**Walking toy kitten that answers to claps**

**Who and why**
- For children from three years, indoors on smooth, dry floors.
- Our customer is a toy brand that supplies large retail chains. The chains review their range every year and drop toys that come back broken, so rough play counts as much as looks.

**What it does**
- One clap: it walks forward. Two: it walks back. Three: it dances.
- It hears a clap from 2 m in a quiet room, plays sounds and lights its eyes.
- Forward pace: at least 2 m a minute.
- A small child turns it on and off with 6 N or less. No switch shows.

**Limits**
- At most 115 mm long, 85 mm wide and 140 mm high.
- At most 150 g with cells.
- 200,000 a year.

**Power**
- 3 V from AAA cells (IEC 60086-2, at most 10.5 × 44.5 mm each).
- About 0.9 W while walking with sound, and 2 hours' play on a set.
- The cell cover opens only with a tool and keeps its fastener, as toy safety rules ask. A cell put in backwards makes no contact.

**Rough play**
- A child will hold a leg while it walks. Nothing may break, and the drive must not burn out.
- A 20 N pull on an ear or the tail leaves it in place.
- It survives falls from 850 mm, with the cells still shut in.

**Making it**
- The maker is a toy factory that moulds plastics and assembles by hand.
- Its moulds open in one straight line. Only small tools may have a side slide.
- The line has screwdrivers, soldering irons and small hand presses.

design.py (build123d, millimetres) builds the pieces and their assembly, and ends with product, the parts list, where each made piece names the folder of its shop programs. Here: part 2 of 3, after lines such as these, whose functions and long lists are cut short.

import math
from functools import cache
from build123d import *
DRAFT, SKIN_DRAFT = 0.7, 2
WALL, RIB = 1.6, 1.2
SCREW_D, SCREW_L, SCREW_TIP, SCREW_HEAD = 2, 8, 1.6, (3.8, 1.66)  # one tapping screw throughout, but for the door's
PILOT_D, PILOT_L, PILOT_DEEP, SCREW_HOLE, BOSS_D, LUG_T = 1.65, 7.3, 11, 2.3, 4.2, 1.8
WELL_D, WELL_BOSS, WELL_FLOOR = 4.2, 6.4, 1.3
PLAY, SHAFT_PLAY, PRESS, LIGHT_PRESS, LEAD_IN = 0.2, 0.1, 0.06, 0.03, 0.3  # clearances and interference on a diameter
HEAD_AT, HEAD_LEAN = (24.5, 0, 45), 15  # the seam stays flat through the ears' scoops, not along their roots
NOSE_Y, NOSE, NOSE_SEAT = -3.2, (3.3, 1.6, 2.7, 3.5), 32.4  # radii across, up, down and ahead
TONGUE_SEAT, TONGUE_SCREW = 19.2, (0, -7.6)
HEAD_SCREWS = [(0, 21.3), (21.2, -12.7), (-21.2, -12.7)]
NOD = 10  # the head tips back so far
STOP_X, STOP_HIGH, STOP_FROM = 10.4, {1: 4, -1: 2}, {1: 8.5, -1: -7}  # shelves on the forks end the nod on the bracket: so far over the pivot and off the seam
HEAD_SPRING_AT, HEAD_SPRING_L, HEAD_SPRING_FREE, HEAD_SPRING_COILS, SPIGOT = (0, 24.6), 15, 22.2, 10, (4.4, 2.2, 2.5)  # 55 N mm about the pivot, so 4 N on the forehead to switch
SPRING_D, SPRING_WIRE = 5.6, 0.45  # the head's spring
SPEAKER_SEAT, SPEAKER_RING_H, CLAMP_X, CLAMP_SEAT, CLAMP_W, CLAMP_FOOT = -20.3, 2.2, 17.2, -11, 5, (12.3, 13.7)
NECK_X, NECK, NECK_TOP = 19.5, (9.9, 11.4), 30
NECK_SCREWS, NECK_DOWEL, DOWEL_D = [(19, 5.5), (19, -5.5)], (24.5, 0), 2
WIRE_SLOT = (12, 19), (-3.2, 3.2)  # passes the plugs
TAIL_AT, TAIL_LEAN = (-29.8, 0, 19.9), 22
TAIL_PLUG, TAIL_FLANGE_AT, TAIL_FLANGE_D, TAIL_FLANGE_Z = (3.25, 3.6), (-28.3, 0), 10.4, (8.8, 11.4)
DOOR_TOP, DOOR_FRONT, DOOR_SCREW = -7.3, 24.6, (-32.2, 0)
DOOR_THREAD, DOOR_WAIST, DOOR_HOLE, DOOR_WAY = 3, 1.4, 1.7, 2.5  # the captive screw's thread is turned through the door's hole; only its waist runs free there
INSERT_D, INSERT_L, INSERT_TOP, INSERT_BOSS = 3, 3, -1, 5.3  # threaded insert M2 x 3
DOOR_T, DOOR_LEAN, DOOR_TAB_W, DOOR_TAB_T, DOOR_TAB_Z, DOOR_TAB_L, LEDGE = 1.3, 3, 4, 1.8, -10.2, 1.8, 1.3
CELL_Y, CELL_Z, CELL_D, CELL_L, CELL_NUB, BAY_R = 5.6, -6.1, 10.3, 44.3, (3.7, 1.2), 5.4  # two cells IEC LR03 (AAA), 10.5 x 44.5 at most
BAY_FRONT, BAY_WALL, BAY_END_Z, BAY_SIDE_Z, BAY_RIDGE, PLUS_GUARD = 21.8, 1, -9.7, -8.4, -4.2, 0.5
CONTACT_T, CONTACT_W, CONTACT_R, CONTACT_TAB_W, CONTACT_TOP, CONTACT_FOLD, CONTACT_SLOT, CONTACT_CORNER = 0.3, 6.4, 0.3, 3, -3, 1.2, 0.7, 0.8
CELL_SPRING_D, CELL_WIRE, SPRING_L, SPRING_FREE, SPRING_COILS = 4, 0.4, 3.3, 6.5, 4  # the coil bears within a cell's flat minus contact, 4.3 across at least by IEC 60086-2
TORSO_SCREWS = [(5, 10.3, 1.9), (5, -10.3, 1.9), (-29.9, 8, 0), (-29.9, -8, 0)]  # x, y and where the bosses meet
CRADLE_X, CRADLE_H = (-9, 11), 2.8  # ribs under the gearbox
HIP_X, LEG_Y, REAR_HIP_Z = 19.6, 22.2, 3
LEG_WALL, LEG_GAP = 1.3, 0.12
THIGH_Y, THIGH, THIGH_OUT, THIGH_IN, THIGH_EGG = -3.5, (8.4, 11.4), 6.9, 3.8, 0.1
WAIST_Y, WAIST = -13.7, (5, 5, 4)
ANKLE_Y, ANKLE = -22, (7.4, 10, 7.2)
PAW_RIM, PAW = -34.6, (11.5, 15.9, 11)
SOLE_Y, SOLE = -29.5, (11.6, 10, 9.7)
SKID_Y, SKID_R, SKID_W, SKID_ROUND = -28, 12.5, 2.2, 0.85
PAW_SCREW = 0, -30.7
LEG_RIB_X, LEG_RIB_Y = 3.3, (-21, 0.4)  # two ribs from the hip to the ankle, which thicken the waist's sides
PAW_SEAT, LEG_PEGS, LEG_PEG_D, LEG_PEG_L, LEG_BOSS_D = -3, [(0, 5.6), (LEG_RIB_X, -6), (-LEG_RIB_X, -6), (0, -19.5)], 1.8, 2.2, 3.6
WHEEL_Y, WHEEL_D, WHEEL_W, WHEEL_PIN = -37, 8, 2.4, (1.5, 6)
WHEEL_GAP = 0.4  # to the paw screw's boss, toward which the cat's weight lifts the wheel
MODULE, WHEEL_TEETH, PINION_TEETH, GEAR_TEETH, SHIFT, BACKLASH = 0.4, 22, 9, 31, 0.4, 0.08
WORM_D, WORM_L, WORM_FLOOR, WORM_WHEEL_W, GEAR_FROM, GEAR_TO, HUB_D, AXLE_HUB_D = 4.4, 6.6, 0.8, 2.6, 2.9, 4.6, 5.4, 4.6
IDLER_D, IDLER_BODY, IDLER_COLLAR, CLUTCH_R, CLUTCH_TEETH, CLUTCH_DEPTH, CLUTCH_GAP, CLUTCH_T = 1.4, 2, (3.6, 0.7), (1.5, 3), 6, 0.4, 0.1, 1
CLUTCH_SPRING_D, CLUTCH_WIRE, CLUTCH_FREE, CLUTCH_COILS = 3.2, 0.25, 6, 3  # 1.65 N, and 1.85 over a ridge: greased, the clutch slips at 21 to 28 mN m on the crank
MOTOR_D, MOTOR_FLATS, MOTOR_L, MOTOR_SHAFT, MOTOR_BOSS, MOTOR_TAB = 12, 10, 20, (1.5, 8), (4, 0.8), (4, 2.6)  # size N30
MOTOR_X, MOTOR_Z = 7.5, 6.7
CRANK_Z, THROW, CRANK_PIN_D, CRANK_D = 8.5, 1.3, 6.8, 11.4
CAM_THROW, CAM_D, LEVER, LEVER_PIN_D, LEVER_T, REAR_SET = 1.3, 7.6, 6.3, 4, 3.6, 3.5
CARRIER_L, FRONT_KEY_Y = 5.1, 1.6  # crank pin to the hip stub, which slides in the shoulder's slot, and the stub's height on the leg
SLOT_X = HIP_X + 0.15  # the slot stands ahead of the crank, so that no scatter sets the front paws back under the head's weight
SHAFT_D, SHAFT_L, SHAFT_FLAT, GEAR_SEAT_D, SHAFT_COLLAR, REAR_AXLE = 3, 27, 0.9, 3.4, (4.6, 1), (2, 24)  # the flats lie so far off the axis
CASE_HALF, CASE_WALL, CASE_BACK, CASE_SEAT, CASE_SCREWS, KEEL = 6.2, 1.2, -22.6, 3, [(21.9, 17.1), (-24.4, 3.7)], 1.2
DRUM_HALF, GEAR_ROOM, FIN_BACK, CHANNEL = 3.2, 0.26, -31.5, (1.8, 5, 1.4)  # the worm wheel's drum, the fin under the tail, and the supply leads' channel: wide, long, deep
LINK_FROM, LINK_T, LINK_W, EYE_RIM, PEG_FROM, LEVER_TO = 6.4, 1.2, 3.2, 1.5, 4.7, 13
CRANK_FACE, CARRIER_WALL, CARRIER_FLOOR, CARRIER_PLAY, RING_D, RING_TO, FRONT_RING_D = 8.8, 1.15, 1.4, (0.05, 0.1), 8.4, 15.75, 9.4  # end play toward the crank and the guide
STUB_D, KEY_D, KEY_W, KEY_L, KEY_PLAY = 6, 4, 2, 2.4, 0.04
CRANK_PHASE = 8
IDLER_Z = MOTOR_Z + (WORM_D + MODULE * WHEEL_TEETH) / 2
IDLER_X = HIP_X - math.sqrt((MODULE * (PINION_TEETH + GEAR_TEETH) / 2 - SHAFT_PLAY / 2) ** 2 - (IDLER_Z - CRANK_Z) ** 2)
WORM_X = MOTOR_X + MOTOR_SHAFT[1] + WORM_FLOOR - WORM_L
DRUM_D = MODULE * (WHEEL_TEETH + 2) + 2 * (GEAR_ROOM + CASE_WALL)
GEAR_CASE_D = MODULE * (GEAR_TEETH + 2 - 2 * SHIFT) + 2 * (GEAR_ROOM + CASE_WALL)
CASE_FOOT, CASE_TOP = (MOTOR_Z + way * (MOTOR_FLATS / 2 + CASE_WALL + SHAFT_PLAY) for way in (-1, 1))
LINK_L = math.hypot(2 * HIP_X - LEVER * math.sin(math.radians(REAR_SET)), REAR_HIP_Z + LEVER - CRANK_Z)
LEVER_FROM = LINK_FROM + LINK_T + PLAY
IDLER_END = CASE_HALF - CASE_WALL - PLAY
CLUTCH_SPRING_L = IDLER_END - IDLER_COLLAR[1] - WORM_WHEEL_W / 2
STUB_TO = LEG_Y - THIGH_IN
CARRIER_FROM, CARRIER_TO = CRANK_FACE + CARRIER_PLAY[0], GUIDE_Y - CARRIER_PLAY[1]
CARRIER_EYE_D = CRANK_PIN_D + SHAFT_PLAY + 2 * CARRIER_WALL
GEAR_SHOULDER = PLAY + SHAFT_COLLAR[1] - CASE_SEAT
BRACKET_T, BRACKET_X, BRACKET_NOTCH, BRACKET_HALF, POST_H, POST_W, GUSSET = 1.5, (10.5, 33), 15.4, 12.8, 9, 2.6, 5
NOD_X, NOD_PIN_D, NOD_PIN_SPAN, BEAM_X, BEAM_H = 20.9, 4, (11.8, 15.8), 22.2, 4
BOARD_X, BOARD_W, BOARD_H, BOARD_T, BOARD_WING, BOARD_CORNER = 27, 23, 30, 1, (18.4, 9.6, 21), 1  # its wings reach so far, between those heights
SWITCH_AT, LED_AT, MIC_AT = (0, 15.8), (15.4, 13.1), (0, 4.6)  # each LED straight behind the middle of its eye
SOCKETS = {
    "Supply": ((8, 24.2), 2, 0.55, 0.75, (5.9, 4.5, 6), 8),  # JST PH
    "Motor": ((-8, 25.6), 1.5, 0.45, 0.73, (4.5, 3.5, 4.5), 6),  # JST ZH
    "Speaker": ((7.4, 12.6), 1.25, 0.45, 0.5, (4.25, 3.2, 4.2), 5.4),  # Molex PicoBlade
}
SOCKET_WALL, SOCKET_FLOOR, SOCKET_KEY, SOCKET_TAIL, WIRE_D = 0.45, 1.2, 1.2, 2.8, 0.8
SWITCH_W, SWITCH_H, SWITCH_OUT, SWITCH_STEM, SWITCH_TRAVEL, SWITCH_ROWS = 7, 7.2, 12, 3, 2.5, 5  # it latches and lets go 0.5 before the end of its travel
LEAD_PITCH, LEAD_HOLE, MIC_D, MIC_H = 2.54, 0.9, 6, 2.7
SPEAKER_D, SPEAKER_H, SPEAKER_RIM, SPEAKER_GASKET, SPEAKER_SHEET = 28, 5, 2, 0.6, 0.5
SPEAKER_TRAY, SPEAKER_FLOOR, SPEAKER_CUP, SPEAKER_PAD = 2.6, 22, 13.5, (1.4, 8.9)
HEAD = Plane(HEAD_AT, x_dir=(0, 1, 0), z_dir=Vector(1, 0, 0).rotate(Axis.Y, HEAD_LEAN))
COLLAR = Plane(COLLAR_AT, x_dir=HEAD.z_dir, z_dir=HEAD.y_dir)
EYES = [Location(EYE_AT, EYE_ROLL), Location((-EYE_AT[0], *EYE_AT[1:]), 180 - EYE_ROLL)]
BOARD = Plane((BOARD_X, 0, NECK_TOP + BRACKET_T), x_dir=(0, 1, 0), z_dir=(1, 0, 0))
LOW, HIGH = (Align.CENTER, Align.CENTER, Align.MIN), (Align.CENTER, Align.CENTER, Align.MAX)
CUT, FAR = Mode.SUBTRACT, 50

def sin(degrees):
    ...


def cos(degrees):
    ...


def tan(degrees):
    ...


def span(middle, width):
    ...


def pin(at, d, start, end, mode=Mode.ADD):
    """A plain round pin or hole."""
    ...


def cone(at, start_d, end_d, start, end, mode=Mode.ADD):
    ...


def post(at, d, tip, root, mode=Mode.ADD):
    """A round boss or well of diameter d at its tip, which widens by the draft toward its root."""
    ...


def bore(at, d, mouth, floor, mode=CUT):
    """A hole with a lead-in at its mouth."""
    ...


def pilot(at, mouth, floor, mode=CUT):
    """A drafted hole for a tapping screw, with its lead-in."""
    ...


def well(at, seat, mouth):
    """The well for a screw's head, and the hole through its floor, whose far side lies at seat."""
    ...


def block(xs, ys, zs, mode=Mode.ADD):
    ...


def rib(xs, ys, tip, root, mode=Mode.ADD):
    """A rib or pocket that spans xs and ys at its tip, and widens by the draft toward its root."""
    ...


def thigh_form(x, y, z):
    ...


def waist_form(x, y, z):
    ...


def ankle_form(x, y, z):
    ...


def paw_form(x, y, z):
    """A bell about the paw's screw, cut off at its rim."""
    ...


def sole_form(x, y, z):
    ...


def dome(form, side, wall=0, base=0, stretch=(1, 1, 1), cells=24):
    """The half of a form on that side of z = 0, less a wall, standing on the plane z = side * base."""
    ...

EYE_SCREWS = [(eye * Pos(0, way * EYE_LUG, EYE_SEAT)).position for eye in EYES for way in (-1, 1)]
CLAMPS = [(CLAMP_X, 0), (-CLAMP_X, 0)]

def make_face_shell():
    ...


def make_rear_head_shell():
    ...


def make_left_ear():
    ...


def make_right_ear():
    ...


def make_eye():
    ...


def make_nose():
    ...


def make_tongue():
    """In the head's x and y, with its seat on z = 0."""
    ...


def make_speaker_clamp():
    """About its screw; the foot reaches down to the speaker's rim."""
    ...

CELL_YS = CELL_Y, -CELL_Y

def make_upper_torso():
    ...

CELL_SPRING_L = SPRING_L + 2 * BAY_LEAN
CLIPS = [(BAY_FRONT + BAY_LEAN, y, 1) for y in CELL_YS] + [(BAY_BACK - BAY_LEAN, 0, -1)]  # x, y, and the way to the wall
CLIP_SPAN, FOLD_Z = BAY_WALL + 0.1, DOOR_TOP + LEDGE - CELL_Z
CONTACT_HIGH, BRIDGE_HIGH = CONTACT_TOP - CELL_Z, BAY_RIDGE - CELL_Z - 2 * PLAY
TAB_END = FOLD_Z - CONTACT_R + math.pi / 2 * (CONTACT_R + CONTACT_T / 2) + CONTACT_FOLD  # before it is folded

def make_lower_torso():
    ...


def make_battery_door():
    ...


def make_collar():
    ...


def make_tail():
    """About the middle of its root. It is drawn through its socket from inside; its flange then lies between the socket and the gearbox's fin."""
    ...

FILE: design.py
def clip(plate, folded):
    """A contact of that outline. Its tab goes round a tongue of the bay, up a slot, and is folded over inside after fitting.
    The plate's back lies on x = 0, the cells' axes on z = 0."""
    low, far, elbow = BAY_END_Z - CELL_Z - CONTACT_R, CLIP_SPAN, FOLD_Z - CONTACT_R
    with BuildSketch(Plane.XZ, mode=Mode.PRIVATE) as bent:
        for grow, mode in ((CONTACT_T, Mode.ADD), (0, CUT)):
            with Locations((far / 2, low + FAR / 2)):
                RectangleRounded(far + 2 * grow, FAR + 2 * grow, CONTACT_R + grow, mode=mode)
        with Locations((far / 2, elbow if folded else TAB_END)):
            Rectangle(FAR, 2 * FAR, align=Align.MIN, mode=CUT)
        with Locations((far / 2, 0)):
            Rectangle(FAR, 2 * FAR, align=(Align.MAX, Align.MIN), mode=CUT)
        if folded:
            with BuildSketch(mode=Mode.PRIVATE) as fold:
                for grow, mode in ((CONTACT_T, Mode.ADD), (0, CUT)):
                    RectangleRounded(FAR + 2 * grow, FAR + 2 * grow, CONTACT_R + grow, mode=mode)
                with Locations((CONTACT_R + CONTACT_FOLD - FAR / 2, FAR / 2 - CONTACT_R)):
                    Rectangle(FAR, FAR, align=(Align.MAX, Align.MIN), mode=Mode.INTERSECT)
            add(Pos(far + CONTACT_T + FAR / 2, FOLD_Z - FAR / 2) * fold.sketch)
    extrude(bent.sketch, CONTACT_TAB_W / 2, both=True)
    extrude(plate, CONTACT_T, (-1, 0, 0))


def make_contact(folded=True):
    with BuildSketch(Plane.YZ) as plate:
        RectangleRounded(CONTACT_W, 2 * CONTACT_HIGH, CONTACT_CORNER)
    with BuildPart() as contact:
        clip(plate.sketch, folded)
    return contact.part


def make_bridge_contact(folded=True):
    with BuildSketch(Plane.YZ) as plate:
        with Locations(*[(y, 0) for y in CELL_YS]):
            RectangleRounded(CONTACT_W, 2 * CONTACT_HIGH, CONTACT_CORNER)
        with Locations((0, -CONTACT_HIGH)):
            Rectangle(2 * CELL_Y, CONTACT_HIGH + BRIDGE_HIGH, align=(Align.CENTER, Align.MIN))
    with BuildPart() as contact:
        clip(plate.sketch, folded)
    return contact.part


def coil(d, wire, length):
    with BuildPart() as spring:
        pin((0, 0), d, 0, length)
        pin((0, 0), d - 2 * wire, 0, length, CUT)
    return spring.part


def make_cell_spring():
    return coil(CELL_SPRING_D, CELL_WIRE, CELL_SPRING_L)


def make_head_spring():
    return coil(SPRING_D, SPRING_WIRE, HEAD_SPRING_L)


def cheek_top(x, side):
    """Where the shelves of the face (1) or the rear shell (-1) land at that end of the nod."""
    lean = HEAD_LEAN if side > 0 else HEAD_LEAN - NOD
    drawn = STOP_HIGH[side] - abs((x - NOD_X) * cos(lean) - STOP_FROM[side]) * tan(DRAFT)
    return x, BRACKET_T + (drawn - (x - NOD_X) * sin(lean)) / cos(lean)


def make_neck_bracket():
    """In the body's x and y, with its underside on z = 0."""
    slot, top = (BOARD_X - SHAFT_PLAY / 2, BOARD_X + BOARD_T + SHAFT_PLAY / 2), BRACKET_T + POST_H
    with BuildPart() as bracket:
        block(BRACKET_X, span(0, 2 * BRACKET_HALF), (0, BRACKET_T))
        block((BRACKET_X[0], BRACKET_NOTCH), WIRE_SLOT[1], (0, BRACKET_T), CUT)
        fillet(bracket.edges().filter_by(Axis.Z).filter_by_position(Axis.Y, *WIRE_SLOT[1]), 1)
        with BuildPart(mode=Mode.PRIVATE) as side:
            outer = BRACKET_HALF - 0.15
            # The cheek: both stops press it down on the neck
            cheek = [(BRACKET_X[0], BRACKET_T), cheek_top(BRACKET_X[0], -1), cheek_top(slot[0], -1), cheek_top(slot[1], 1), cheek_top(BRACKET_X[1], 1), (BRACKET_X[1], BRACKET_T)]
            extrude(Plane.XZ.offset(-outer) * Face(Wire.make_polygon(cheek)), POST_W - 0.15, (0, -1, 0))
            rib((slot[0] - RIB, slot[1] + RIB), (BRACKET_HALF - POST_W, outer), top, BRACKET_T)
            rib(slot, (0, BOARD_W / 2 + SHAFT_PLAY / 2), BRACKET_T, top, CUT)
            gusset = [(slot[0] - RIB / 2, BRACKET_T), (slot[0] - RIB - GUSSET, BRACKET_T), (slot[0] - RIB / 2, BRACKET_T + GUSSET)]
            extrude(Plane.XZ.offset(POST_W - BRACKET_HALF) * Face(Wire.make_polygon(gusset)), RIB, (0, 1, 0))
            with Locations(Plane((NOD_X, 0, BRACKET_T), z_dir=(0, 1, 0))):
                pin((0, 0), NOD_PIN_D, NOD_PIN_SPAN[0] - NOD_PIN_D, NOD_PIN_SPAN[1] - LEAD_IN)
                cone((0, 0), NOD_PIN_D, NOD_PIN_D - 2 * LEAD_IN, NOD_PIN_SPAN[1] - LEAD_IN, NOD_PIN_SPAN[1])
            block(BRACKET_X, (0, NOD_PIN_SPAN[0]), (-NOD_PIN_D, 0), CUT)
            mirror(about=Plane.XZ)
        add(side.part)
        rib(span(BEAM_X, WALL), span(0, 2 * BRACKET_HALF - 0.8), BRACKET_T + BEAM_H, BRACKET_T)
        pin(NECK_DOWEL, DOWEL_D, -WALL, 0)
        for at in NECK_SCREWS:
            pin(at, SCREW_HOLE, 0, BRACKET_T, CUT)
    return bracket.part


SWITCH_PINS = [(SWITCH_AT[0] + k * LEAD_PITCH, SWITCH_AT[1] + y) for y in span(0, SWITCH_ROWS) for k in (-1, 0, 1)]
LEDS = [LED_AT, (-LED_AT[0], LED_AT[1])]
SOCKET_PINS = {name: [(x + dx, y) for dx in span(0, pitch)] for name, ((x, y), pitch, *_) in SOCKETS.items()}
BOARD_SIDE = [(BOARD_W / 2, 0), (BOARD_W / 2, BOARD_WING[1]), (BOARD_WING[0], BOARD_WING[1]), (BOARD_WING[0], BOARD_WING[2]), (BOARD_W / 2 - BOARD_CORNER, BOARD_H)]


def board_outline():
    with BuildSketch(mode=Mode.PRIVATE) as outline:
        Polygon(*BOARD_SIDE, *[(-x, y) for x, y in BOARD_SIDE[::-1]], align=None)
        fillet(outline.vertices().group_by(Axis.Y)[1].sort_by(Axis.X)[1:3], BOARD_CORNER / 2)
        fillet([outline.vertices().sort_by_distance((way * x, y))[0] for x, y in [BOARD_SIDE[0], *BOARD_SIDE[2:]] for way in (1, -1)], BOARD_CORNER)
    return outline.sketch


def make_board():
    """The bare board, about the middle of its lower edge."""
    leads = [(x + dx, y) for x, y in [*LEDS, MIC_AT] for dx in span(0, LEAD_PITCH)]
    with BuildPart() as board:
        with BuildSketch():
            add(board_outline())
            with Locations(*SWITCH_PINS, *leads):
                Circle(LEAD_HOLE / 2, mode=CUT)
            for name, pins in SOCKET_PINS.items():
                with Locations(*pins):
                    Circle(SOCKETS[name][3] / 2, mode=CUT)
        extrude(amount=BOARD_T)
    return board.part


# Legs: every leg has the same outer half; front and rear differ in the inner one

WHEEL_AT = 0, WHEEL_Y
WHEEL_Z = -LEG_GAP / 2 - WHEEL_W / 2
WHEEL_PIN_Z = span(WHEEL_Z, WHEEL_PIN[1])
KEY_SEAT = KEY_L - THIGH_IN


@cache
def leg_body(side, wall=0, base=0):
    """Thigh, waist, ankle, paw and sole on that side of the seam, less a wall."""
    with BuildPart(mode=Mode.PRIVATE) as leg:
        add(Pos(0, SOLE_Y) * dome(sole_form, side, wall, base))
        split(bisect_by=Plane.XZ.offset(-PAW_RIM - wall - 1.2))
        add(Pos(PAW_SCREW) * dome(paw_form, side, wall, base, cells=56))
        add(Pos(0, ANKLE_Y) * dome(ankle_form, side, wall, base))
        add(Pos(0, WAIST_Y) * dome(waist_form, side, wall, base))
        add(Pos(0, THIGH_Y) * dome(thigh_form, side, wall, base, (2, 2.6, 1), 32))
    return leg.part


def leg_ribs(tip, root, mode):
    for x in span(0, 2 * LEG_RIB_X):
        rib(span(x, RIB), LEG_RIB_Y, tip, root, mode)


def make_outer_leg_half():
    """Pegs locate it on the inner half. They and the ribs are cemented, so that the halves carry as one tube; the paw's screw draws them tight."""
    with BuildPart() as room:
        add(leg_body(1, LEG_WALL, -0.3))
        leg_ribs(LEG_GAP, LEG_Y, CUT)
        post(PAW_SCREW, BOSS_D, LEG_GAP, LEG_Y, CUT)
        for at in [*LEG_PEGS, WHEEL_AT]:
            post(at, LEG_BOSS_D, LEG_GAP, LEG_Y, CUT)
    with BuildPart() as half:
        add(leg_body(1, 0, LEG_GAP))
        add(room.part, mode=CUT)
        pin(PAW_SCREW, BOSS_D, PAW_SEAT, LEG_GAP)
        pin(WHEEL_AT, WHEEL_D + 2 * WHEEL_GAP, PAW_SEAT, LEG_GAP, CUT)
        pilot(PAW_SCREW, PAW_SEAT, PAW_SEAT + PILOT_DEEP)
        for x in span(0, 2 * LEG_RIB_X):
            block(span(x, RIB), LEG_RIB_Y, (0, LEG_GAP))
        for at in LEG_PEGS:
            pin(at, LEG_BOSS_D - LEAD_IN, 0, LEG_GAP)
            pin(at, LEG_PEG_D - PLAY, LEAD_IN - LEG_PEG_L, 0)
            cone(at, LEG_PEG_D - PLAY, LEG_PEG_D - PLAY - LEAD_IN, LEAD_IN - LEG_PEG_L, -LEG_PEG_L)
        bore(WHEEL_AT, WHEEL_PIN[0] + SHAFT_PLAY, LEG_GAP, WHEEL_PIN_Z[1] + PLAY)
    return half.part


def key_outline(grow, z):
    """The four-splined key between a carrier and its thigh."""
    with BuildSketch(Plane.XY.offset(z), mode=Mode.PRIVATE) as key:
        Circle(KEY_D / 2 + grow)
        for turn in (45, -45):
            Rectangle(KEY_W + 2 * grow, FAR, rotation=turn)
        Circle(STUB_D / 2 + grow, mode=Mode.INTERSECT)
    return key.sketch


def wheel_room(mode=CUT):
    pin(WHEEL_AT, WHEEL_D + 2 * PLAY, WHEEL_Z - WHEEL_W / 2 - PLAY, 0, mode)


def inner_leg_half(wheel):
    key_at = 0, 0 if wheel else FRONT_KEY_Y
    with BuildPart() as room:
        add(leg_body(-1, LEG_WALL, -0.3))
        post(PAW_SCREW, WELL_BOSS, PAW_SEAT, -LEG_Y, CUT)
        post(key_at, STUB_D + 2 * RIB, KEY_SEAT + WELL_FLOOR, -LEG_Y, CUT)
        leg_ribs(0, -LEG_Y, CUT)
        for at in LEG_PEGS:
            post(at, LEG_BOSS_D, 0, -LEG_Y, CUT)
        if wheel:
            post(WHEEL_AT, LEG_BOSS_D, WHEEL_Z, -LEG_Y, CUT)
    with BuildPart() as half:
        add(leg_body(-1))
        if not wheel:
            with BuildPart(mode=Mode.PRIVATE) as skid:
                pin((0, SKID_Y), 2 * SKID_R, -SKID_W, 0)
                fillet(skid.edges().filter_by(GeomType.CIRCLE), SKID_ROUND)
                split(bisect_by=Plane.XZ.offset(-PAW_RIM - 0.6))
            add(skid.part)
        add(room.part, mode=CUT)
        well(PAW_SCREW, PAW_SEAT, -LEG_Y)
        extrude(Pos(key_at) * key_outline(KEY_PLAY / 2, KEY_SEAT), THIGH_IN, (0, 0, -1), mode=CUT)
        pin(key_at, SCREW_HOLE, KEY_SEAT, 0, CUT)
        for at in LEG_PEGS:
            bore(at, LEG_PEG_D, 0, -LEG_PEG_L - PLAY)
        if wheel:
            wheel_room()
            bore(WHEEL_AT, WHEEL_PIN[0] + SHAFT_PLAY, WHEEL_Z - WHEEL_W / 2 - PLAY, WHEEL_PIN_Z[0] - PLAY)
    return half.part


def make_front_inner_leg_half():
    return inner_leg_half(wheel=False)


def make_rear_inner_leg_half():
    return inner_leg_half(wheel=True)


def make_wheel():
    with BuildPart() as wheel:
        Cylinder(WHEEL_D / 2, WHEEL_W)
        fillet(wheel.edges().filter_by(GeomType.CIRCLE), 0.4)
        Hole((WHEEL_PIN[0] + PLAY) / 2)
    return wheel.part


# Drive. The gearbox and all that turns across it are drawn from the side: x forward, y up, z to the cat's right

SIDE = Plane.XZ
CRANK_AT, IDLER_AT, AXLE_AT = (HIP_X, CRANK_Z), (IDLER_X, IDLER_Z), (-HIP_X, REAR_HIP_Z)
MOTOR_BACK = MOTOR_X - MOTOR_L


def gear_outline(teeth, shift, z, topped=BACKLASH / 2):
    """Involute teeth at 20 degrees, the first one on +x, as a face at height z."""
    pitch = MODULE * teeth / 2
    base, tip, root = pitch * cos(20), pitch + MODULE * (1 + shift) - topped, pitch - MODULE * (1.25 - shift)

    def involute(r):
        angle = math.acos(min(base / r, 1))
        return math.degrees(math.tan(angle) - angle)

    def point(r, turn):
        return Vector(r * cos(turn), r * sin(turn), z)

    half = math.degrees((MODULE * (math.pi / 2 + 2 * shift * tan(20)) - BACKLASH) / (2 * pitch)) + involute(pitch)
    flank = [(r, half - involute(r)) for r in (root + (tip - root) * k / 4 for k in range(5))]
    edges = []
    for turn in (360 * k / teeth for k in range(teeth)):
        rise, fall = ([point(r, turn + way * a) for r, a in flank] for way in (-1, 1))
        edges += [Edge.make_spline(rise), Edge.make_line(rise[-1], fall[-1]), Edge.make_spline(fall[::-1]), Edge.make_line(fall[0], point(root, turn + 360 / teeth - flank[0][1]))]
    return Face(Wire(edges))


def case_body(side, wall=0):
    """The outline of a gearbox half, a wall inside its skin."""
    tip, root = side * (CASE_HALF - wall), 0
    with BuildPart(mode=Mode.PRIVATE) as body:
        rib((CASE_BACK + wall, HIP_X), span(MOTOR_Z, MOTOR_FLATS + SHAFT_PLAY / 2 + 2 * (CASE_WALL - wall)), tip, root)
        post(IDLER_AT, DRUM_D - 2 * wall, side * (DRUM_HALF - wall), root)
        post(IDLER_AT, 2 * (CLUTCH_R[1] + 2 * PLAY + CASE_WALL - wall), tip, root)
        post(CRANK_AT, GEAR_CASE_D - 2 * wall, tip, root)
        if not wall:
            for at in CASE_SCREWS:
                post(at, WELL_BOSS, tip, root)
    return body.part


def wire_notch(side, mode=CUT):
    """Lets the motor's wires out of the top."""
    block(span(MOTOR_BACK - MOTOR_TAB[1], 2.2), span(CASE_TOP - CASE_WALL / 2, 2 * CASE_WALL), (0, side * KEEL), mode)


def peg_room(side):
    """The corner that is left out for the peg of the rear carrier, which reaches past the link."""
    block((-FAR, -HIP_X + LEVER_PIN_D + PLAY), (REAR_HIP_Z + LEVER - LEVER_PIN_D / 2 - 3 * PLAY, FAR), (side * (PEG_FROM - 1.5 * PLAY), side * FAR), CUT)


def wire_channel(start, end, mode=Mode.ADD):
    """The outline of the channel that holds the supply leads on the gearbox's front, far from the links."""
    front = HIP_X + GEAR_CASE_D / 2
    block((front - CASE_WALL * 0.75, front + CHANNEL[2]), span(CRANK_Z, CHANNEL[1]), (start, end), mode)


def case_half(side):
    """side 1 is the right half, whose long bosses take the screws; -1 is the left one."""
    inside, outside = side * (CASE_HALF - CASE_WALL), side * CASE_HALF
    low, high = span(MOTOR_Z, MOTOR_FLATS)
    with BuildPart() as room:
        add(case_body(side, CASE_WALL))
        rib((MOTOR_X + 0.15, MOTOR_X + 0.15 + CASE_WALL), (CASE_FOOT, MOTOR_Z + MOTOR_BOSS[0] / 2 + CASE_WALL), 0, outside, CUT)
        for ys in ((CASE_FOOT, low + 2), (high - 2, CASE_TOP)):
            rib((MOTOR_BACK - 0.15 - CASE_WALL, MOTOR_BACK - 0.15), ys, 0, outside, CUT)
        post(AXLE_AT, AXLE_HUB_D, side * CASE_SEAT, outside, CUT)
        post(CRANK_AT, HUB_D, GEAR_TO + PLAY if side > 0 else -CASE_SEAT, outside, CUT)
        for at in CASE_SCREWS:
            post(at, BOSS_D if side > 0 else WELL_BOSS, 0, outside, CUT)
    with BuildPart() as half:
        add(case_body(side))
        wire_channel(side * CHANNEL[0] / 2, side * (CHANNEL[0] / 2 + RIB))
        add(room.part, mode=CUT)
        block((CRADLE_X[0] + RIB / 2 + SHAFT_PLAY / 2, CRADLE_X[1] - RIB / 2 - SHAFT_PLAY / 2), (CASE_FOOT - KEEL, CASE_FOOT + 0.3), (0, side * KEEL))
        block((FIN_BACK, CASE_BACK + 0.3), (CASE_SCREWS[1][1], TAIL_FLANGE_Z[0]), (0, side * KEEL))
        block((MOTOR_BACK - 0.04, MOTOR_X + 0.04), span(MOTOR_Z, 2 * math.sqrt((MOTOR_D / 2 + 0.05) ** 2 - inside**2)), (inside, outside), CUT)
        wire_notch(side)
        peg_room(side)
        with Locations((MOTOR_X + CASE_WALL / 2, MOTOR_Z)):
            Cylinder((MOTOR_BOSS[0] + SHAFT_PLAY) / 2, 2 * CASE_WALL, rotation=(0, 90, 0), mode=CUT)
        for at, d in ((CRANK_AT, SHAFT_D + SHAFT_PLAY), (IDLER_AT, IDLER_D + SHAFT_PLAY), (AXLE_AT, REAR_AXLE[0] + SHAFT_PLAY / 2)):
            pin(at, d, 0, outside, CUT)
        for at in CASE_SCREWS:
            if side > 0:
                pin(at, BOSS_D, LEAD_IN - CASE_SEAT, 0)
                cone(at, BOSS_D, BOSS_D - 2 * LEAD_IN, LEAD_IN - CASE_SEAT, -CASE_SEAT)
                pilot(at, -CASE_SEAT, inside)
            else:
                pin(at, BOSS_D + PLAY, -CASE_SEAT, 0, CUT)
                well(at, -CASE_SEAT, outside)
    return half.part


def make_right_gearbox_half():
    return case_half(1)


def make_left_gearbox_half():
    return case_half(-1)


def make_worm():
    """One right-hand start, along z. The motor's shaft stops on the floor of its bore."""
    lead, root, tip = math.pi * MODULE, WORM_D / 2 - 1.25 * MODULE, WORM_D / 2 + MODULE - BACKLASH / 2
    gap = [(r, lead / 4 + BACKLASH / 2 + (r - WORM_D / 2) * tan(20)) for r in (root, tip + 0.1)]
    section = Face(Wire.make_polygon([(r, 0, way * z) for way, rows in ((1, gap), (-1, gap[::-1])) for r, z in rows]))
    groove = Solid.sweep(section, Edge.make_helix(lead, lead, WORM_D / 2), is_frenet=True)
    with BuildPart() as worm:
        Cylinder(tip, WORM_L, align=LOW, rotation=(0, 0, 45))
        for turn in range(-1, math.ceil(WORM_L / lead) + 1):
            add(Pos(0, 0, turn * lead) * groove, mode=CUT)
        bore((0, 0), MOTOR_SHAFT[0] - LIGHT_PRESS, 0, WORM_L - WORM_FLOOR)
    return worm.part


def clutch_teeth(mode):
    """Radial ridges with flanks of 45 degrees, between the worm wheel's face and the pinion's flange."""
    high = CLUTCH_DEPTH + CLUTCH_GAP
    with BuildPart(mode=Mode.PRIVATE) as ridge:
        with BuildSketch(Plane.YZ.offset(CLUTCH_R[0])):
            Polygon((0, -high), (high, 0), (-high, 0), align=None)
        extrude(amount=CLUTCH_R[1] - CLUTCH_R[0] - (PLAY if mode == Mode.ADD else 0))
    with Locations((0, 0, WORM_WHEEL_W / 2 + CLUTCH_GAP)):
        with PolarLocations(0, CLUTCH_TEETH):
            add(ridge.part, mode=mode)


def make_worm_wheel():
    """Loose on the idler shaft; the spring presses it onto the pinion's ridges."""
    with BuildPart() as wheel:
        extrude(gear_outline(WHEEL_TEETH, 0, -WORM_WHEEL_W / 2), WORM_WHEEL_W, (0, 0, 1))
        clutch_teeth(CUT)
        Hole((IDLER_BODY + SHAFT_PLAY) / 2)
    return wheel.part


CLUTCH_FACE = WORM_WHEEL_W / 2 + CLUTCH_GAP


def make_pinion():
    """Its lead-in is on the shaft, so that its face lies on the whole shoulder."""
    with BuildPart() as pinion:
        pin((0, 0), 2 * CLUTCH_R[1], CLUTCH_FACE, CLUTCH_FACE + CLUTCH_T)
        extrude(gear_outline(PINION_TEETH, SHIFT, CLUTCH_FACE + CLUTCH_T), IDLER_END - CLUTCH_FACE - CLUTCH_T, (0, 0, 1))
        clutch_teeth(Mode.ADD)
        Hole((IDLER_D - LIGHT_PRESS) / 2)
    return pinion.part


def turned(steps):
    """A shaft from its outline: radius and place along z."""
    with BuildSketch(Plane.XZ, mode=Mode.PRIVATE) as outline:
        Polygon(*steps, align=None)
    revolve(outline.sketch, Axis.Z)


def idler_outline():
    r, body, collar, point, seat = IDLER_D / 2, IDLER_BODY / 2, IDLER_COLLAR[0] / 2, LEAD_IN / 2, IDLER_COLLAR[1] - IDLER_END
    return [(0, -CASE_HALF), (r - point, -CASE_HALF), (r, point - CASE_HALF), (r, -IDLER_END), (collar, -IDLER_END), (collar, seat), (body, seat),
            (body, CLUTCH_FACE), (r, CLUTCH_FACE), (r, CASE_HALF - point), (r - point, CASE_HALF), (0, CASE_HALF)]


def make_idler_shaft():
    """Its collar seats the clutch spring. The pinion is pressed on a knurl up to the shoulder, which sets the spring's length."""
    with BuildPart() as shaft:
        turned(idler_outline())
    return shaft.part


def make_clutch_spring():
    return coil(CLUTCH_SPRING_D, CLUTCH_WIRE, CLUTCH_SPRING_L)


def make_crank_gear():
    with BuildPart() as gear:
        extrude(gear_outline(GEAR_TEETH, -SHIFT, GEAR_FROM, 0), GEAR_TO - GEAR_FROM, (0, 0, 1))
        post((0, 0), HUB_D, GEAR_SHOULDER, GEAR_FROM)
        bore((0, 0), GEAR_SEAT_D - PRESS, GEAR_SHOULDER, GEAR_TO)
    return gear.part


def shaft_outline():
    r, seat, collar, end, back = SHAFT_D / 2, GEAR_SEAT_D / 2, SHAFT_COLLAR[0] / 2, SHAFT_L / 2, PLAY - CASE_SEAT
    return [(0, -end), (r - LEAD_IN, -end), (r, LEAD_IN - end), (r, back), (collar, back), (collar, GEAR_SHOULDER), (seat, GEAR_SHOULDER),
            (seat, GEAR_TO - 2 * PLAY), (r, GEAR_TO), (r, end - LEAD_IN), (r - LEAD_IN, end), (0, end)]

def make_crank_shaft():
    """The gear passes the end freely, and is pressed on a knurl up to the collar. Opposite flats set the cranks half a turn apart, and their shoulders stop them."""
    with BuildPart() as shaft:
        turned(shaft_outline())
        for side in (1, -1):
            block((-side * SHAFT_FLAT, -side * SHAFT_D), span(0, SHAFT_D), (side * LINK_FROM, side * SHAFT_L), CUT)
    return shaft.part


def make_crank():
    """Its pin, a wide eccentric on +x, carries the front leg; the eccentric opposite works the link. z runs outward from the gearbox's middle."""
    end = CARRIER_TO - CARRIER_FLOOR - PLAY
    with BuildPart() as crank:
        pin((-CAM_THROW, 0), CAM_D, LINK_FROM, LEVER_FROM)
        pin((0, 0), CRANK_D, LEVER_FROM, CRANK_FACE)
        pin((THROW, 0), CRANK_PIN_D, CRANK_FACE, end)
        chamfer(crank.edges().group_by(Axis.Z)[-1], LEAD_IN)
        with BuildPart(mode=Mode.PRIVATE) as hole:
            bore((0, 0), SHAFT_D - LIGHT_PRESS, LINK_FROM, end, Mode.ADD)
            block((-SHAFT_FLAT, -SHAFT_D), span(0, 2 * SHAFT_D), (LINK_FROM, end), CUT)
        add(hole.part, mode=CUT)
    return crank.part


LINK_EYES = [(0, CAM_D + SHAFT_PLAY), (LINK_L, LEVER_PIN_D + SHAFT_PLAY)]


def make_link():
    with BuildPart() as link:
        with BuildSketch():
            Rectangle(LINK_L, LINK_W, align=(Align.MIN, Align.CENTER))
            for (x, d), turn in zip(LINK_EYES, (-45, 135)):
                with Locations((x, 0)):
                    Circle(d / 2 + EYE_RIM)
                    Rectangle(d / 2 + EYE_RIM, d / 2 + EYE_RIM, rotation=turn, align=Align.MIN)
                    Circle(d / 2, mode=CUT)
        extrude(amount=LINK_T)
    return link.part


def hip_stub(ring_d, ring_from, ring_to):
    """The ring inside the torso's wall, the stub through it, and the key that is screwed into the thigh."""
    tip = STUB_TO + KEY_L
    pin((0, 0), ring_d, ring_from, ring_to)
    pin((0, 0), STUB_D, ring_to, STUB_TO)
    with BuildPart(mode=Mode.PRIVATE) as key:
        pin((0, 0), STUB_D, STUB_TO, tip - LEAD_IN)
        cone((0, 0), STUB_D, STUB_D - 2 * LEAD_IN, tip - LEAD_IN, tip)
        extrude(key_outline(0, STUB_TO), KEY_L, (0, 0, 1), mode=Mode.INTERSECT)
    add(key.part)
    pilot((0, 0), tip, tip - PILOT_L)


def make_front_carrier():
    """About the hip. Its long eye above rides on the crank pin, between the crank's disc and the flat guide in the shoulder."""
    eye, bevel = (0, CARRIER_L), CARRIER_TO - CARRIER_WALL
    with BuildPart() as carrier:
        cone(eye, CARRIER_EYE_D - 2 * (bevel - CARRIER_FROM) * tan(DRAFT), CARRIER_EYE_D, CARRIER_FROM, bevel)
        cone(eye, CARRIER_EYE_D, CARRIER_EYE_D - 2 * CARRIER_WALL, bevel, CARRIER_TO)
        pin((0, 0), BOSS_D, STUB_TO + KEY_L - PILOT_L - CARRIER_WALL, bevel)
        hip_stub(FRONT_RING_D, bevel - CARRIER_WALL, CARRIER_TO)
        bore(eye, CRANK_PIN_D + SHAFT_PLAY, CARRIER_FROM, CARRIER_TO - CARRIER_FLOOR)
    return carrier.part


def make_rear_carrier():
    """About the rear axle. The peg of its lever reaches well past the link, so that no end play unhooks it."""
    with BuildPart() as carrier:
        post((0, 0), AXLE_HUB_D, LINK_FROM, LEVER_TO)
        rib(span(0, LEVER_T), (0, LEVER), LEVER_FROM, LEVER_TO)
        post((0, LEVER), LEVER_PIN_D + 2 * PLAY, LEVER_FROM, LEVER_TO)
        pin((0, LEVER), LEVER_PIN_D, PEG_FROM + LEAD_IN, LEVER_FROM)
        cone((0, LEVER), LEVER_PIN_D - 2 * LEAD_IN, LEVER_PIN_D, PEG_FROM, PEG_FROM + LEAD_IN)
        hip_stub(RING_D, LEVER_TO, RING_TO)
        bore((0, 0), REAR_AXLE[0] + SHAFT_PLAY, LINK_FROM, REAR_AXLE[1] / 2 + PLAY)
    return carrier.part


# A tooth of the crank gear lies in a gap of the pinion, and a tooth of the wheel in the worm's groove
MESH_TURN = math.degrees(math.atan2(IDLER_Z - CRANK_Z, IDLER_X - HIP_X))
IDLER_TURN = MESH_TURN + 180 + 180 / PINION_TEETH
WORM_TURN = 90 - 360 * ((IDLER_X - WORM_X) / (math.pi * MODULE) + (IDLER_TURN + 90) * WHEEL_TEETH / 360)


# Bought parts


def screw_head():
    head_d, head_h = SCREW_HEAD
    with BuildPart(mode=Mode.PRIVATE) as head:
        pin((0, 0), head_d, 0, head_h)
        fillet(head.edges().group_by(Axis.Z)[-1], 0.7)
        with Locations((0, 0, head_h)):
            for turn in (0, 90):
                Box(2, 0.45, 1.8, rotation=(0, 0, turn), mode=CUT)
    return head.part


def make_screw():
    with BuildPart() as screw:
        add(screw_head())
        pin((0, 0), SCREW_D, SCREW_TIP - SCREW_L, 0)
        cone((0, 0), 0.4, SCREW_D, -SCREW_L, SCREW_TIP - SCREW_L)
    return screw.part


def make_door_screw():
    """Captive, after DIN 7964: it backs out of the insert by more than its thread, and stays in the door."""
    with BuildPart() as screw:
        add(screw_head())
        pin((0, 0), SCREW_D, -SCREW_L, DOOR_THREAD - SCREW_L)
        chamfer(screw.edges().group_by(Axis.Z)[0], 0.25)
        pin((0, 0), DOOR_WAIST, DOOR_THREAD - SCREW_L, 0)
    return screw.part


def make_door_insert():
    with BuildPart() as insert:
        pin((0, 0), INSERT_D, -INSERT_L, 0)
        Hole(SCREW_D / 2)
    return insert.part


def dowel(d, length):
    """ISO 2338, or hardened to ISO 8734."""
    with BuildPart() as rod:
        pin((0, 0), d, 0, length)
        chamfer(rod.edges().filter_by(GeomType.CIRCLE), d / 10)
    return rod.part


def make_wheel_pin():
    return dowel(*WHEEL_PIN)


def make_rear_axle():
    return dowel(*REAR_AXLE)


def make_cell():
    with BuildPart() as cell:
        pin((0, 0), CELL_D, 0, CELL_L - CELL_NUB[1])
        chamfer(cell.edges().filter_by(GeomType.CIRCLE), 0.4)
        pin((0, 0), CELL_NUB[0], CELL_L - CELL_NUB[1], CELL_L)
    return cell.part


def make_motor():
    """The shaft leaves the face z = 0 upward; the flats lie across y."""
    with BuildPart() as motor:
        with BuildSketch():
            Circle(MOTOR_D / 2)
            Rectangle(FAR, MOTOR_FLATS, mode=Mode.INTERSECT)
        extrude(amount=-MOTOR_L)
        chamfer(motor.edges().group_by(Axis.Z)[-1], 0.3)
        pin((0, 0), MOTOR_BOSS[0], -MOTOR_L - MOTOR_BOSS[1], MOTOR_BOSS[1])
        for x in span(0, 2 * MOTOR_TAB[0]):
            block(span(x, 0.3), span(0, 1.5), (-MOTOR_L - MOTOR_TAB[1], -MOTOR_L))
        pin((0, 0), MOTOR_SHAFT[0] + 0.04, 1 - MOTOR_L, MOTOR_BOSS[1], CUT)
    return motor.part


def make_motor_shaft():
    """Sold with its end knurled for the worm."""
    with BuildPart() as shaft:
        pin((0, 0), MOTOR_SHAFT[0], 1.1 - MOTOR_L, MOTOR_SHAFT[1])
        chamfer(shaft.edges().group_by(Axis.Z)[-1], 0.2)
    return shaft.part


def make_motor_capacitor():
    """Axial ceramic capacitor; its leads are cut to lie between the motor's tabs."""
    with BuildPart() as capacitor:
        Cylinder(1, 3.6)
        fillet(capacitor.edges().filter_by(GeomType.CIRCLE), 0.5)
        Cylinder(0.25, 2 * MOTOR_TAB[0] - 0.3)
    return capacitor.part


def make_speaker():
    """The rim's front on z = 0, the magnet below."""
    rim, floor, front = SPEAKER_D / 2 - SPEAKER_RIM, SPEAKER_FLOOR / 2, -SPEAKER_GASKET
    with BuildPart() as basket:
        with BuildSketch(Plane.XZ):
            Polygon((0, -SPEAKER_TRAY), (floor, -SPEAKER_TRAY), (rim - 0.8, front), (rim, front), (rim, 0), (SPEAKER_D / 2, 0), (SPEAKER_D / 2, front - SPEAKER_SHEET), (rim - 0.3, front - SPEAKER_SHEET),
                    (floor + 0.4, -SPEAKER_TRAY - SPEAKER_SHEET), (SPEAKER_CUP / 2, -SPEAKER_TRAY - SPEAKER_SHEET), (SPEAKER_CUP / 2, -SPEAKER_H), (0, -SPEAKER_H), align=None)
        revolve(axis=Axis.Z)
        with PolarLocations((SPEAKER_CUP + SPEAKER_FLOOR) / 4, 6):
            Hole(1.1)
        for x in span(0, 2 * SPEAKER_PAD[0]):
            pin((x, SPEAKER_PAD[1]), 2, -SPEAKER_TRAY - SPEAKER_SHEET - 0.8, -SPEAKER_TRAY - SPEAKER_SHEET)
    return basket.part


def make_speaker_cone():
    rim, front = SPEAKER_D / 2 - SPEAKER_RIM, -SPEAKER_GASKET
    line = [(0, -0.8), (2.5, -1.1), (4.9, -2), (rim - 2.8, front), (rim - 1.8, front + 0.2), (rim - 0.8, front), (rim - 0.02, front)]
    with BuildPart() as membrane:
        with BuildSketch(Plane.XZ):
            Polygon(*line, *[(r, z + 0.25) for r, z in line[::-1]], align=None)
        revolve(axis=Axis.Z)
    return membrane.part


def make_switch():
    with BuildPart() as body:
        Box(SWITCH_W, SWITCH_W, SWITCH_H, align=LOW)
        chamfer(body.edges().group_by(Axis.Z)[-1], 0.3)
        block(span(0, SWITCH_STEM + 0.2), span(0, SWITCH_STEM + 0.2), (SWITCH_H - 1, SWITCH_H), CUT)
        block(span(0, SWITCH_STEM + 1.2), span(0, SWITCH_STEM + 1.2), (SWITCH_H - 1.8 - SWITCH_TRAVEL, SWITCH_H - 0.7), CUT)
        with GridLocations(LEAD_PITCH, SWITCH_ROWS, 3, 2):
            Box(0.6, 0.3, 3.5, align=HIGH)
    return body.part


def make_switch_stem():
    with BuildPart() as stem:
        block(span(0, SWITCH_STEM + 1), span(0, SWITCH_STEM + 1), (SWITCH_H - 1.75, SWITCH_H - 0.75))
        block(span(0, SWITCH_STEM), span(0, SWITCH_STEM), (SWITCH_H - 1, SWITCH_OUT))
        chamfer(stem.edges().group_by(Axis.Z)[-1], 0.3)
    return stem.part


def make_led():
    with BuildPart() as led:
        pin((0, 0), 3, 0, 5.2)
        fillet(led.edges().group_by(Axis.Z)[-1], 1.35)
        pin((0, 0), 3.8, 0, 1)
        with GridLocations(LEAD_PITCH, 0, 2, 1):
            Box(0.5, 0.5, 4, align=HIGH)
    return led.part


def make_microphone():
    with BuildPart() as capsule:
        pin((0, 0), MIC_D, 0, MIC_H)
        fillet(capsule.edges().group_by(Axis.Z)[-1], 0.25)
        pin((0, 0), 0.8, MIC_H - 0.4, MIC_H, CUT)
        with GridLocations(LEAD_PITCH, 0, 2, 1):
            Cylinder(0.2, 2, align=HIGH)
    return capsule.part


def make_socket(name):
    """About the middle of its pins; the slot in one wall takes the plug's key."""
    _, pitch, aside, hole, (length, width, height), _ = SOCKETS[name]
    with BuildPart() as socket:
        block(span(0, length), span(aside, width), (0, height))
        block(span(0, length - 2 * SOCKET_WALL), span(aside, width - 2 * SOCKET_WALL), (SOCKET_FLOOR, height), CUT)
        block(span(0, SOCKET_KEY), (aside, aside + width), (SOCKET_FLOOR, height), CUT)
        for x in span(0, pitch):
            pin((x, 0), hole - PLAY, -SOCKET_TAIL, height - SOCKET_FLOOR)
    return socket.part


def make_plug(name):
    """As it sits in its socket, with a crimped contact on each pin."""
    _, pitch, aside, hole, (length, width, height), mated = SOCKETS[name]
    with BuildPart() as plug:
        block(span(0, length - 2 * SOCKET_WALL + LIGHT_PRESS), span(aside, width - 2 * SOCKET_WALL + LIGHT_PRESS), (SOCKET_FLOOR, height))
        chamfer(plug.edges().group_by(Axis.Z)[0], LEAD_IN)
        block(span(0, SOCKET_KEY - PLAY), (aside, aside + width / 2), (SOCKET_FLOOR + LEAD_IN, height))
        block(span(0, length), span(aside, width), (height, mated))
        for x in span(0, pitch):
            pin((x, 0), hole - PLAY, SOCKET_FLOOR, height - SOCKET_FLOOR + PLAY, CUT)
    return plug.part


# The stride in which it stands. Places are seen from the right, as (x, z); side 1 is the right one, -1 the left


def front_stride(side):
    """The crank's angle, its pin, the hip, and the leg's swing forward."""
    turn = 90 + side * 90 + CRANK_PHASE
    pin_at = Vector(CRANK_AT) + Vector(THROW * cos(turn), THROW * sin(turn))
    swing = math.degrees(math.asin((SLOT_X - pin_at.X) / CARRIER_L))
    return turn, pin_at, Vector(SLOT_X, pin_at.Y - CARRIER_L * cos(swing)), swing


def rear_stride(side):
    """The eccentric's centre, the lever's peg, and the leg's swing forward."""
    turn = front_stride(side)[0]
    cam = Vector(CRANK_AT) - Vector(CAM_THROW * cos(turn), CAM_THROW * sin(turn))
    reach = cam - Vector(AXLE_AT)
    angle = math.degrees(math.atan2(reach.Y, reach.X) + math.acos((LEVER**2 + reach.length**2 - LINK_L**2) / (2 * LEVER * reach.length)))
    return cam, Vector(AXLE_AT) + Vector(LEVER * cos(angle), LEVER * sin(angle)), angle - 90


STANCE = SKID_R - min(hip.Y + (SKID_Y - FRONT_KEY_Y) * cos(swing) for *_, hip, swing in map(front_stride, (1, -1)))


if __name__ == "__main__":
    body = Pos(0, 0, STANCE)
    head, board, gearbox = body * HEAD.location, body * BOARD.location * Pos(0, 0, BOARD_T), body * SIDE.location
    motor = body * Plane((MOTOR_X, 0, MOTOR_Z), x_dir=(0, 1, 0), z_dir=(1, 0, 0)).location
    speaker = head * Pos(0, 0, SPEAKER_SEAT) * Rot(0, 180, 0)
    flip, sides = Rot(180, 0, 0), (1, -1)

    def beside(side, at, turn):
        """A place on that side of the gearbox, with z outward."""
        return gearbox * Pos(at) * Rot(0, 0, turn) * Rot(0, 90 - 90 * side, 0)

    def heading(way):
        return math.degrees(math.atan2(way.Y, way.X))

    cranks = [beside(side, CRANK_AT, 180 + CRANK_PHASE) for side in sides]
    links = [gearbox * Pos(cam) * Pos(0, 0, min(side * LINK_FROM, side * (LINK_FROM + LINK_T))) * Rot(0, 0, heading(peg - cam)) for side in sides for cam, peg, _ in [rear_stride(side)]]
    front_hips = [beside(side, *front_stride(side)[2:]) for side in sides]
    rear_hips = [beside(side, AXLE_AT, rear_stride(side)[2]) for side in sides]
    legs = [hip * Pos(0, -FRONT_KEY_Y, LEG_Y) for hip in front_hips] + [hip * Pos(0, 0, LEG_Y) for hip in rear_hips]
    idler = gearbox * Pos(IDLER_AT) * Rot(0, 0, IDLER_TURN)
    wheels = [leg * Pos(*WHEEL_AT, WHEEL_Z) for leg in legs[2:]]
    clips = [body * Pos(x, y, CELL_Z) * Rot(0, 0, 90 - 90 * way) for x, y, way in CLIPS]
    sockets = {name: body * BOARD.location * Pos(at) * flip for name, (at, *_) in SOCKETS.items()}
    forward, backward = Rot(0, 90, 0), Rot(0, -90, 0)
    front_end, back_end = CLIPS[0][0] - CONTACT_T, CLIPS[2][0] + CONTACT_T

    screw, eye, clamp, led, cell, spring, contact = make_screw(), make_eye(), make_speaker_clamp(), make_led(), make_cell(), make_cell_spring(), make_contact()
    crank, link, front_carrier, rear_carrier, wheel, wheel_pin = make_crank(), make_link(), make_front_carrier(), make_rear_carrier(), make_wheel(), make_wheel_pin()
    outer_half, front_half, rear_half = make_outer_leg_half(), make_front_inner_leg_half(), make_rear_inner_leg_half()

    assembly = Compound(children=[
        body * make_lower_torso(),  # Lower torso-1
        body * make_upper_torso(),  # Upper torso-1
        body * make_battery_door(),  # Battery door-1
        body * COLLAR.location * make_collar(),  # Collar-1
        body * Pos(TAIL_AT) * make_tail(),  # Tail-1
        *[body * Pos(x, y, z - WELL_FLOOR) * flip * screw for x, y, z in TORSO_SCREWS],  # Torso screw
        body * Pos(*DOOR_SCREW, DOOR_TOP - WELL_FLOOR) * flip * make_door_screw(),  # Door screw-1
        body * Pos(*DOOR_SCREW, INSERT_TOP) * make_door_insert(),  # Door insert-1
        *[place * contact for place in clips[:2]],  # Cell contact
        clips[2] * make_bridge_contact(),  # Bridge contact-1
        body * Pos(back_end, CELL_Y, CELL_Z) * forward * spring,  # Cell spring-1
        body * Pos(front_end, -CELL_Y, CELL_Z) * backward * spring,  # Cell spring-2
        body * Pos(front_end - CELL_L, CELL_Y, CELL_Z) * forward * cell,  # Cell-1
        body * Pos(back_end + CELL_L, -CELL_Y, CELL_Z) * backward * cell,  # Cell-2
        gearbox * make_right_gearbox_half(),  # Right gearbox half-1
        gearbox * make_left_gearbox_half(),  # Left gearbox half-1
        *[gearbox * Pos(*at, -CASE_SEAT - WELL_FLOOR) * flip * screw for at in CASE_SCREWS],  # Gearbox screw
        motor * make_motor(),  # Motor-1
        motor * make_motor_shaft(),  # Motor shaft-1
        motor * Pos(0, 0, 0.6 - MOTOR_L - MOTOR_TAB[1]) * forward * make_motor_capacitor(),  # Motor capacitor-1
        motor * Pos(0, 0, WORM_X - MOTOR_X) * Rot(0, 0, WORM_TURN) * make_worm(),  # Worm-1
        idler * make_idler_shaft(),  # Idler shaft-1
        idler * Pos(0, 0, IDLER_COLLAR[1] - IDLER_END) * make_clutch_spring(),  # Clutch spring-1
        idler * make_worm_wheel(),  # Worm wheel-1
        idler * make_pinion(),  # Pinion-1
        gearbox * Pos(CRANK_AT) * Rot(0, 0, MESH_TURN) * make_crank_gear(),  # Crank gear-1
        cranks[0] * make_crank_shaft(),  # Crank shaft-1
        gearbox * Pos(*AXLE_AT, -REAR_AXLE[1] / 2) * make_rear_axle(),  # Rear axle-1
        *[place * crank for place in cranks],  # Crank
        *[place * link for place in links],  # Link
        *[place * front_carrier for place in front_hips],  # Front leg carrier
        *[place * rear_carrier for place in rear_hips],  # Rear leg carrier
        *[place * front_half for place in legs[:2]],  # Front inner leg half
        *[place * rear_half for place in legs[2:]],  # Rear inner leg half
        *[place * outer_half for place in legs],  # Outer leg half
        *[place * Pos(0, 0, STUB_TO + KEY_L + WELL_FLOOR) * screw for place in front_hips + rear_hips],  # Hip screw
        *[place * Pos(*PAW_SCREW, PAW_SEAT - WELL_FLOOR) * flip * screw for place in legs],  # Paw screw
        *[place * wheel for place in wheels],  # Wheel
        *[place * Pos(0, 0, -WHEEL_PIN[1] / 2) * wheel_pin for place in wheels],  # Wheel pin
        body * Pos(0, 0, NECK_TOP) * make_neck_bracket(),  # Neck bracket-1
        *[body * Pos(*at, NECK_TOP + BRACKET_T) * screw for at in NECK_SCREWS],  # Bracket screw
        body * BOARD.location * make_board(),  # Board-1
        board * Pos(SWITCH_AT) * make_switch(),  # Switch-1
        board * Pos(SWITCH_AT) * make_switch_stem(),  # Switch stem-1
        *[board * Pos(at) * led for at in LEDS],  # LED
        board * Pos(MIC_AT) * make_microphone(),  # Microphone-1
        board * Pos(HEAD_SPRING_AT) * make_head_spring(),  # Head spring-1
        sockets["Supply"] * make_socket("Supply"),  # Supply socket-1
        sockets["Supply"] * make_plug("Supply"),  # Supply plug-1
        sockets["Motor"] * make_socket("Motor"),  # Motor socket-1
        sockets["Motor"] * make_plug("Motor"),  # Motor plug-1
        sockets["Speaker"] * make_socket("Speaker"),  # Speaker socket-1
        sockets["Speaker"] * make_plug("Speaker"),  # Speaker plug-1
        head * make_face_shell(),  # Face shell-1
        head * make_rear_head_shell(),  # Rear head shell-1
        *[head * Pos(*at, -WELL_FLOOR) * flip * screw for at in HEAD_SCREWS],  # Head screw
        head * make_left_ear(),  # Left ear-1
        head * make_right_ear(),  # Right ear-1
        *[head * place * eye for place in EYES],  # Eye
        *[head * Pos(at) * Pos(0, 0, -LUG_T) * flip * screw for at in EYE_SCREWS],  # Eye screw
        head * Pos(0, NOSE_Y, NOSE_SEAT) * make_nose(),  # Nose-1
        head * Pos(0, 0, TONGUE_SEAT) * make_tongue(),  # Tongue-1
        head * Pos(*TONGUE_SCREW, TONGUE_SEAT - LUG_T) * flip * screw,  # Tongue screw-1
        speaker * make_speaker(),  # Speaker-1
        speaker * make_speaker_cone(),  # Speaker cone-1
        *[head * Rot(0, 0, turn) * Pos(CLAMP_X, 0, CLAMP_SEAT) * clamp for turn in (0, 180)],  # Speaker clamp
        *[head * Pos(*at, CLAMP_SEAT + WELL_FLOOR) * screw for at in CLAMPS],  # Clamp screw
    ])

    def spot(place, *at):
        """A point of that place, in the product's frame."""
        return [round(v, 3) for v in (place * Pos(*at or (0, 0, 0))).position]

    def way(place, *along):
        return [round(v, 4) for v in (place * Pos(*along)).position - place.position]

    def copies(name, count):
        return [f"{name}-{k + 1}" for k in range(count)]

    def moulded(name, material, finish):
        return {name: {"folder": name.lower().replace(" ", "_"), "material": material, "finish": finish}}

    WHITE, ORANGE, NATURAL = "#f4f2f8 plastic", "#f2481c plastic", "#eeeadc plastic"
    MOTOR, SWITCH, SPEAKER = "N30 brushed DC motor with knurled shaft, 3 V, 9000 rpm, 0.3 A, 0.5 mN m rated, 2 mN m stall", "PCB latching push switch 7 x 7, self-locking", "small loudspeaker 28 x 5, 8 ohm, 0.5 W"
    UP, DOWN, LEFT, RIGHT, AHEAD, BACK = [0, 0, 1], [0, 0, -1], [0, 1, 0], [0, -1, 0], [1, 0, 0], [-1, 0, 0]
    FACING, BEHIND = way(head, 0, 0, 1), way(head, 0, 0, -1)
    NAMES, OUTWARD, INWARD = ("right", "left"), (RIGHT, LEFT), (LEFT, RIGHT)
    HEAD_PIECES = ["Face shell-1", "Rear head shell-1", "Left ear-1", "Right ear-1", "Nose-1", "Tongue-1", "Tongue screw-1", "Speaker-1", "Speaker cone-1",
                   *copies("Head screw", 3), *copies("Eye", 2), *copies("Eye screw", 4), *copies("Speaker clamp", 2), *copies("Clamp screw", 2)]
    carriers, inner_halves = copies("Front leg carrier", 2) + copies("Rear leg carrier", 2), copies("Front inner leg half", 2) + copies("Rear inner leg half", 2)
    SOCKET_COPIES = [f"{name} socket-1" for name in SOCKETS]
    leg_names = [f"{end} {name} leg" for end in ("front", "rear") for name in NAMES]

    def wire(colour, *points):
        """Points in the body's frame, or as (place, x, y, z) on the head."""
        return {"d": WIRE_D, "finish": f"{colour} plastic", "through": [["head", spot(*p)] if len(p) > 3 else ["torso", spot(body, *p)] for p in points]}

    def into_plug(name, pole):
        """Up in a bow behind the board, and straight into a plug."""
        (across, high), back = SOCKET_PINS[name][pole], BOARD_X - SOCKETS[name][-1]
        z = NECK_TOP + BRACKET_T + high
        return (back - 4.9, across * 0.85, z - 4.4), (back - 3.8, across * 0.97, z - 1.2), (back - 1.2, across, z), (back, across, z)

    def up_the_neck(y):
        x = (WIRE_SLOT[0][0] + BRACKET_NOTCH) / 2
        return (x + 0.6, y, NECK_TOP - 3), (x, y, NECK_TOP + 1), (x, y * 1.5, NECK_TOP + 8)

    def supply_wire(colour, pole, hand):
        """From a front contact's tab to the middle, and up the channel on the gearbox's front."""
        tab, x, y = CLIPS[0][0] + CLIP_SPAN + CONTACT_T, HIP_X + GEAR_CASE_D / 2 + 0.65, hand * 0.45
        return wire(colour, (tab + CONTACT_FOLD, hand * CELL_Y, DOOR_TOP + LEDGE + CONTACT_T), (tab + 2.4, hand * 3.6, -3.4), (x - 0.4, hand * 1.1, 0.4), (x, y, CRANK_Z - 3), (x, y, CRANK_Z + 1.5), (x - 1.5, y, 15),
                    (x - 2.4, y + 0.4, 19.4), (22.5, y + 1.2, 22.4), (17, y + 1.5, 24), *up_the_neck(y + 1.6), *into_plug("Supply", pole))

    def motor_wire(colour, pole, hand):
        """From a tab of the motor along the gearbox's top, and over the step beside the worm wheel's drum."""
        tab, lane = MOTOR_BACK - MOTOR_TAB[1] + 0.4, hand * 0.43
        y = lane - DRUM_HALF - 0.9
        return wire(colour, (tab, hand * (MOTOR_TAB[0] - 0.2), MOTOR_Z + 0.7), (tab, hand * 1.3, MOTOR_Z + 3), (tab, hand * 0.5, CASE_TOP - 1), (tab + 0.5, lane, CASE_TOP + 1), (tab + 2.2, lane, CASE_TOP + 2.6), (tab + 5, lane, CASE_TOP + 2.8),
                    (-2, lane - 2, CASE_TOP + 1.3), (5.5, y, CASE_TOP + 1.3), (9.2, y, 16.7), (12.2, y, 18.7), (14.2, y + 0.3, 20.4), (14.7, y + 1.5, 23.6), *up_the_neck(lane - 1.6), *into_plug("Motor", pole))

    def speaker_wire(pole, x):
        """In a loose loop, long enough to be plugged in with the rear shell held off."""
        (across, high), back = SOCKET_PINS["Speaker"][pole], -SPEAKER_TRAY - SPEAKER_SHEET - 0.8
        z, plug, y = NECK_TOP + BRACKET_T + high, BOARD_X - SOCKETS["Speaker"][-1], across - SOCKETS["Speaker"][0][0]
        return wire("white", (speaker, x, SPEAKER_PAD[1], back), (speaker, x, SPEAKER_PAD[1], back - 2.5), (18, y - 0.5, z + 10.5), (21.5, y - 3, z + 6), (22, y - 6.5, z + 1), (20.5, y - 6.5, z - 4), (18.5 + y, y - 2, z - 6.5),
                    (17 + y, y + 5, z - 6.5 - y / 2), (16, y + 7, z - 3.8), (plug - 4, across, z - 0.7), (plug - 1.5, across, z), (plug, across, z))

    def leg_steps(k):
        out, inward = OUTWARD[k % 2], INWARD[k % 2]
        rolling = [f"Wheel pin-{k - 1}", f"Wheel-{k - 1}"] if k > 1 else []
        return [{"put": [name], "from": out, "travel": 20} for name in (inner_halves[k], f"Hip screw-{k + 1}", *rolling, f"Outer leg half-{k + 1}")] + [{"put": [f"Paw screw-{k + 1}"], "from": inward, "travel": 14}]

    product = {
        "name": "Clap-controlled walking toy cat",
        "yearly": 200000,
        "pieces": {
            **{k: v for name in ("Lower torso", "Upper torso", "Battery door", "Face shell", "Rear head shell", "Neck bracket", "Speaker clamp") for k, v in moulded(name, "ABS", WHITE).items()},
            **{k: v for name in ("Outer leg half", "Front inner leg half", "Rear inner leg half", "Collar", "Nose", "Tongue") for k, v in moulded(name, "ABS", ORANGE).items()},
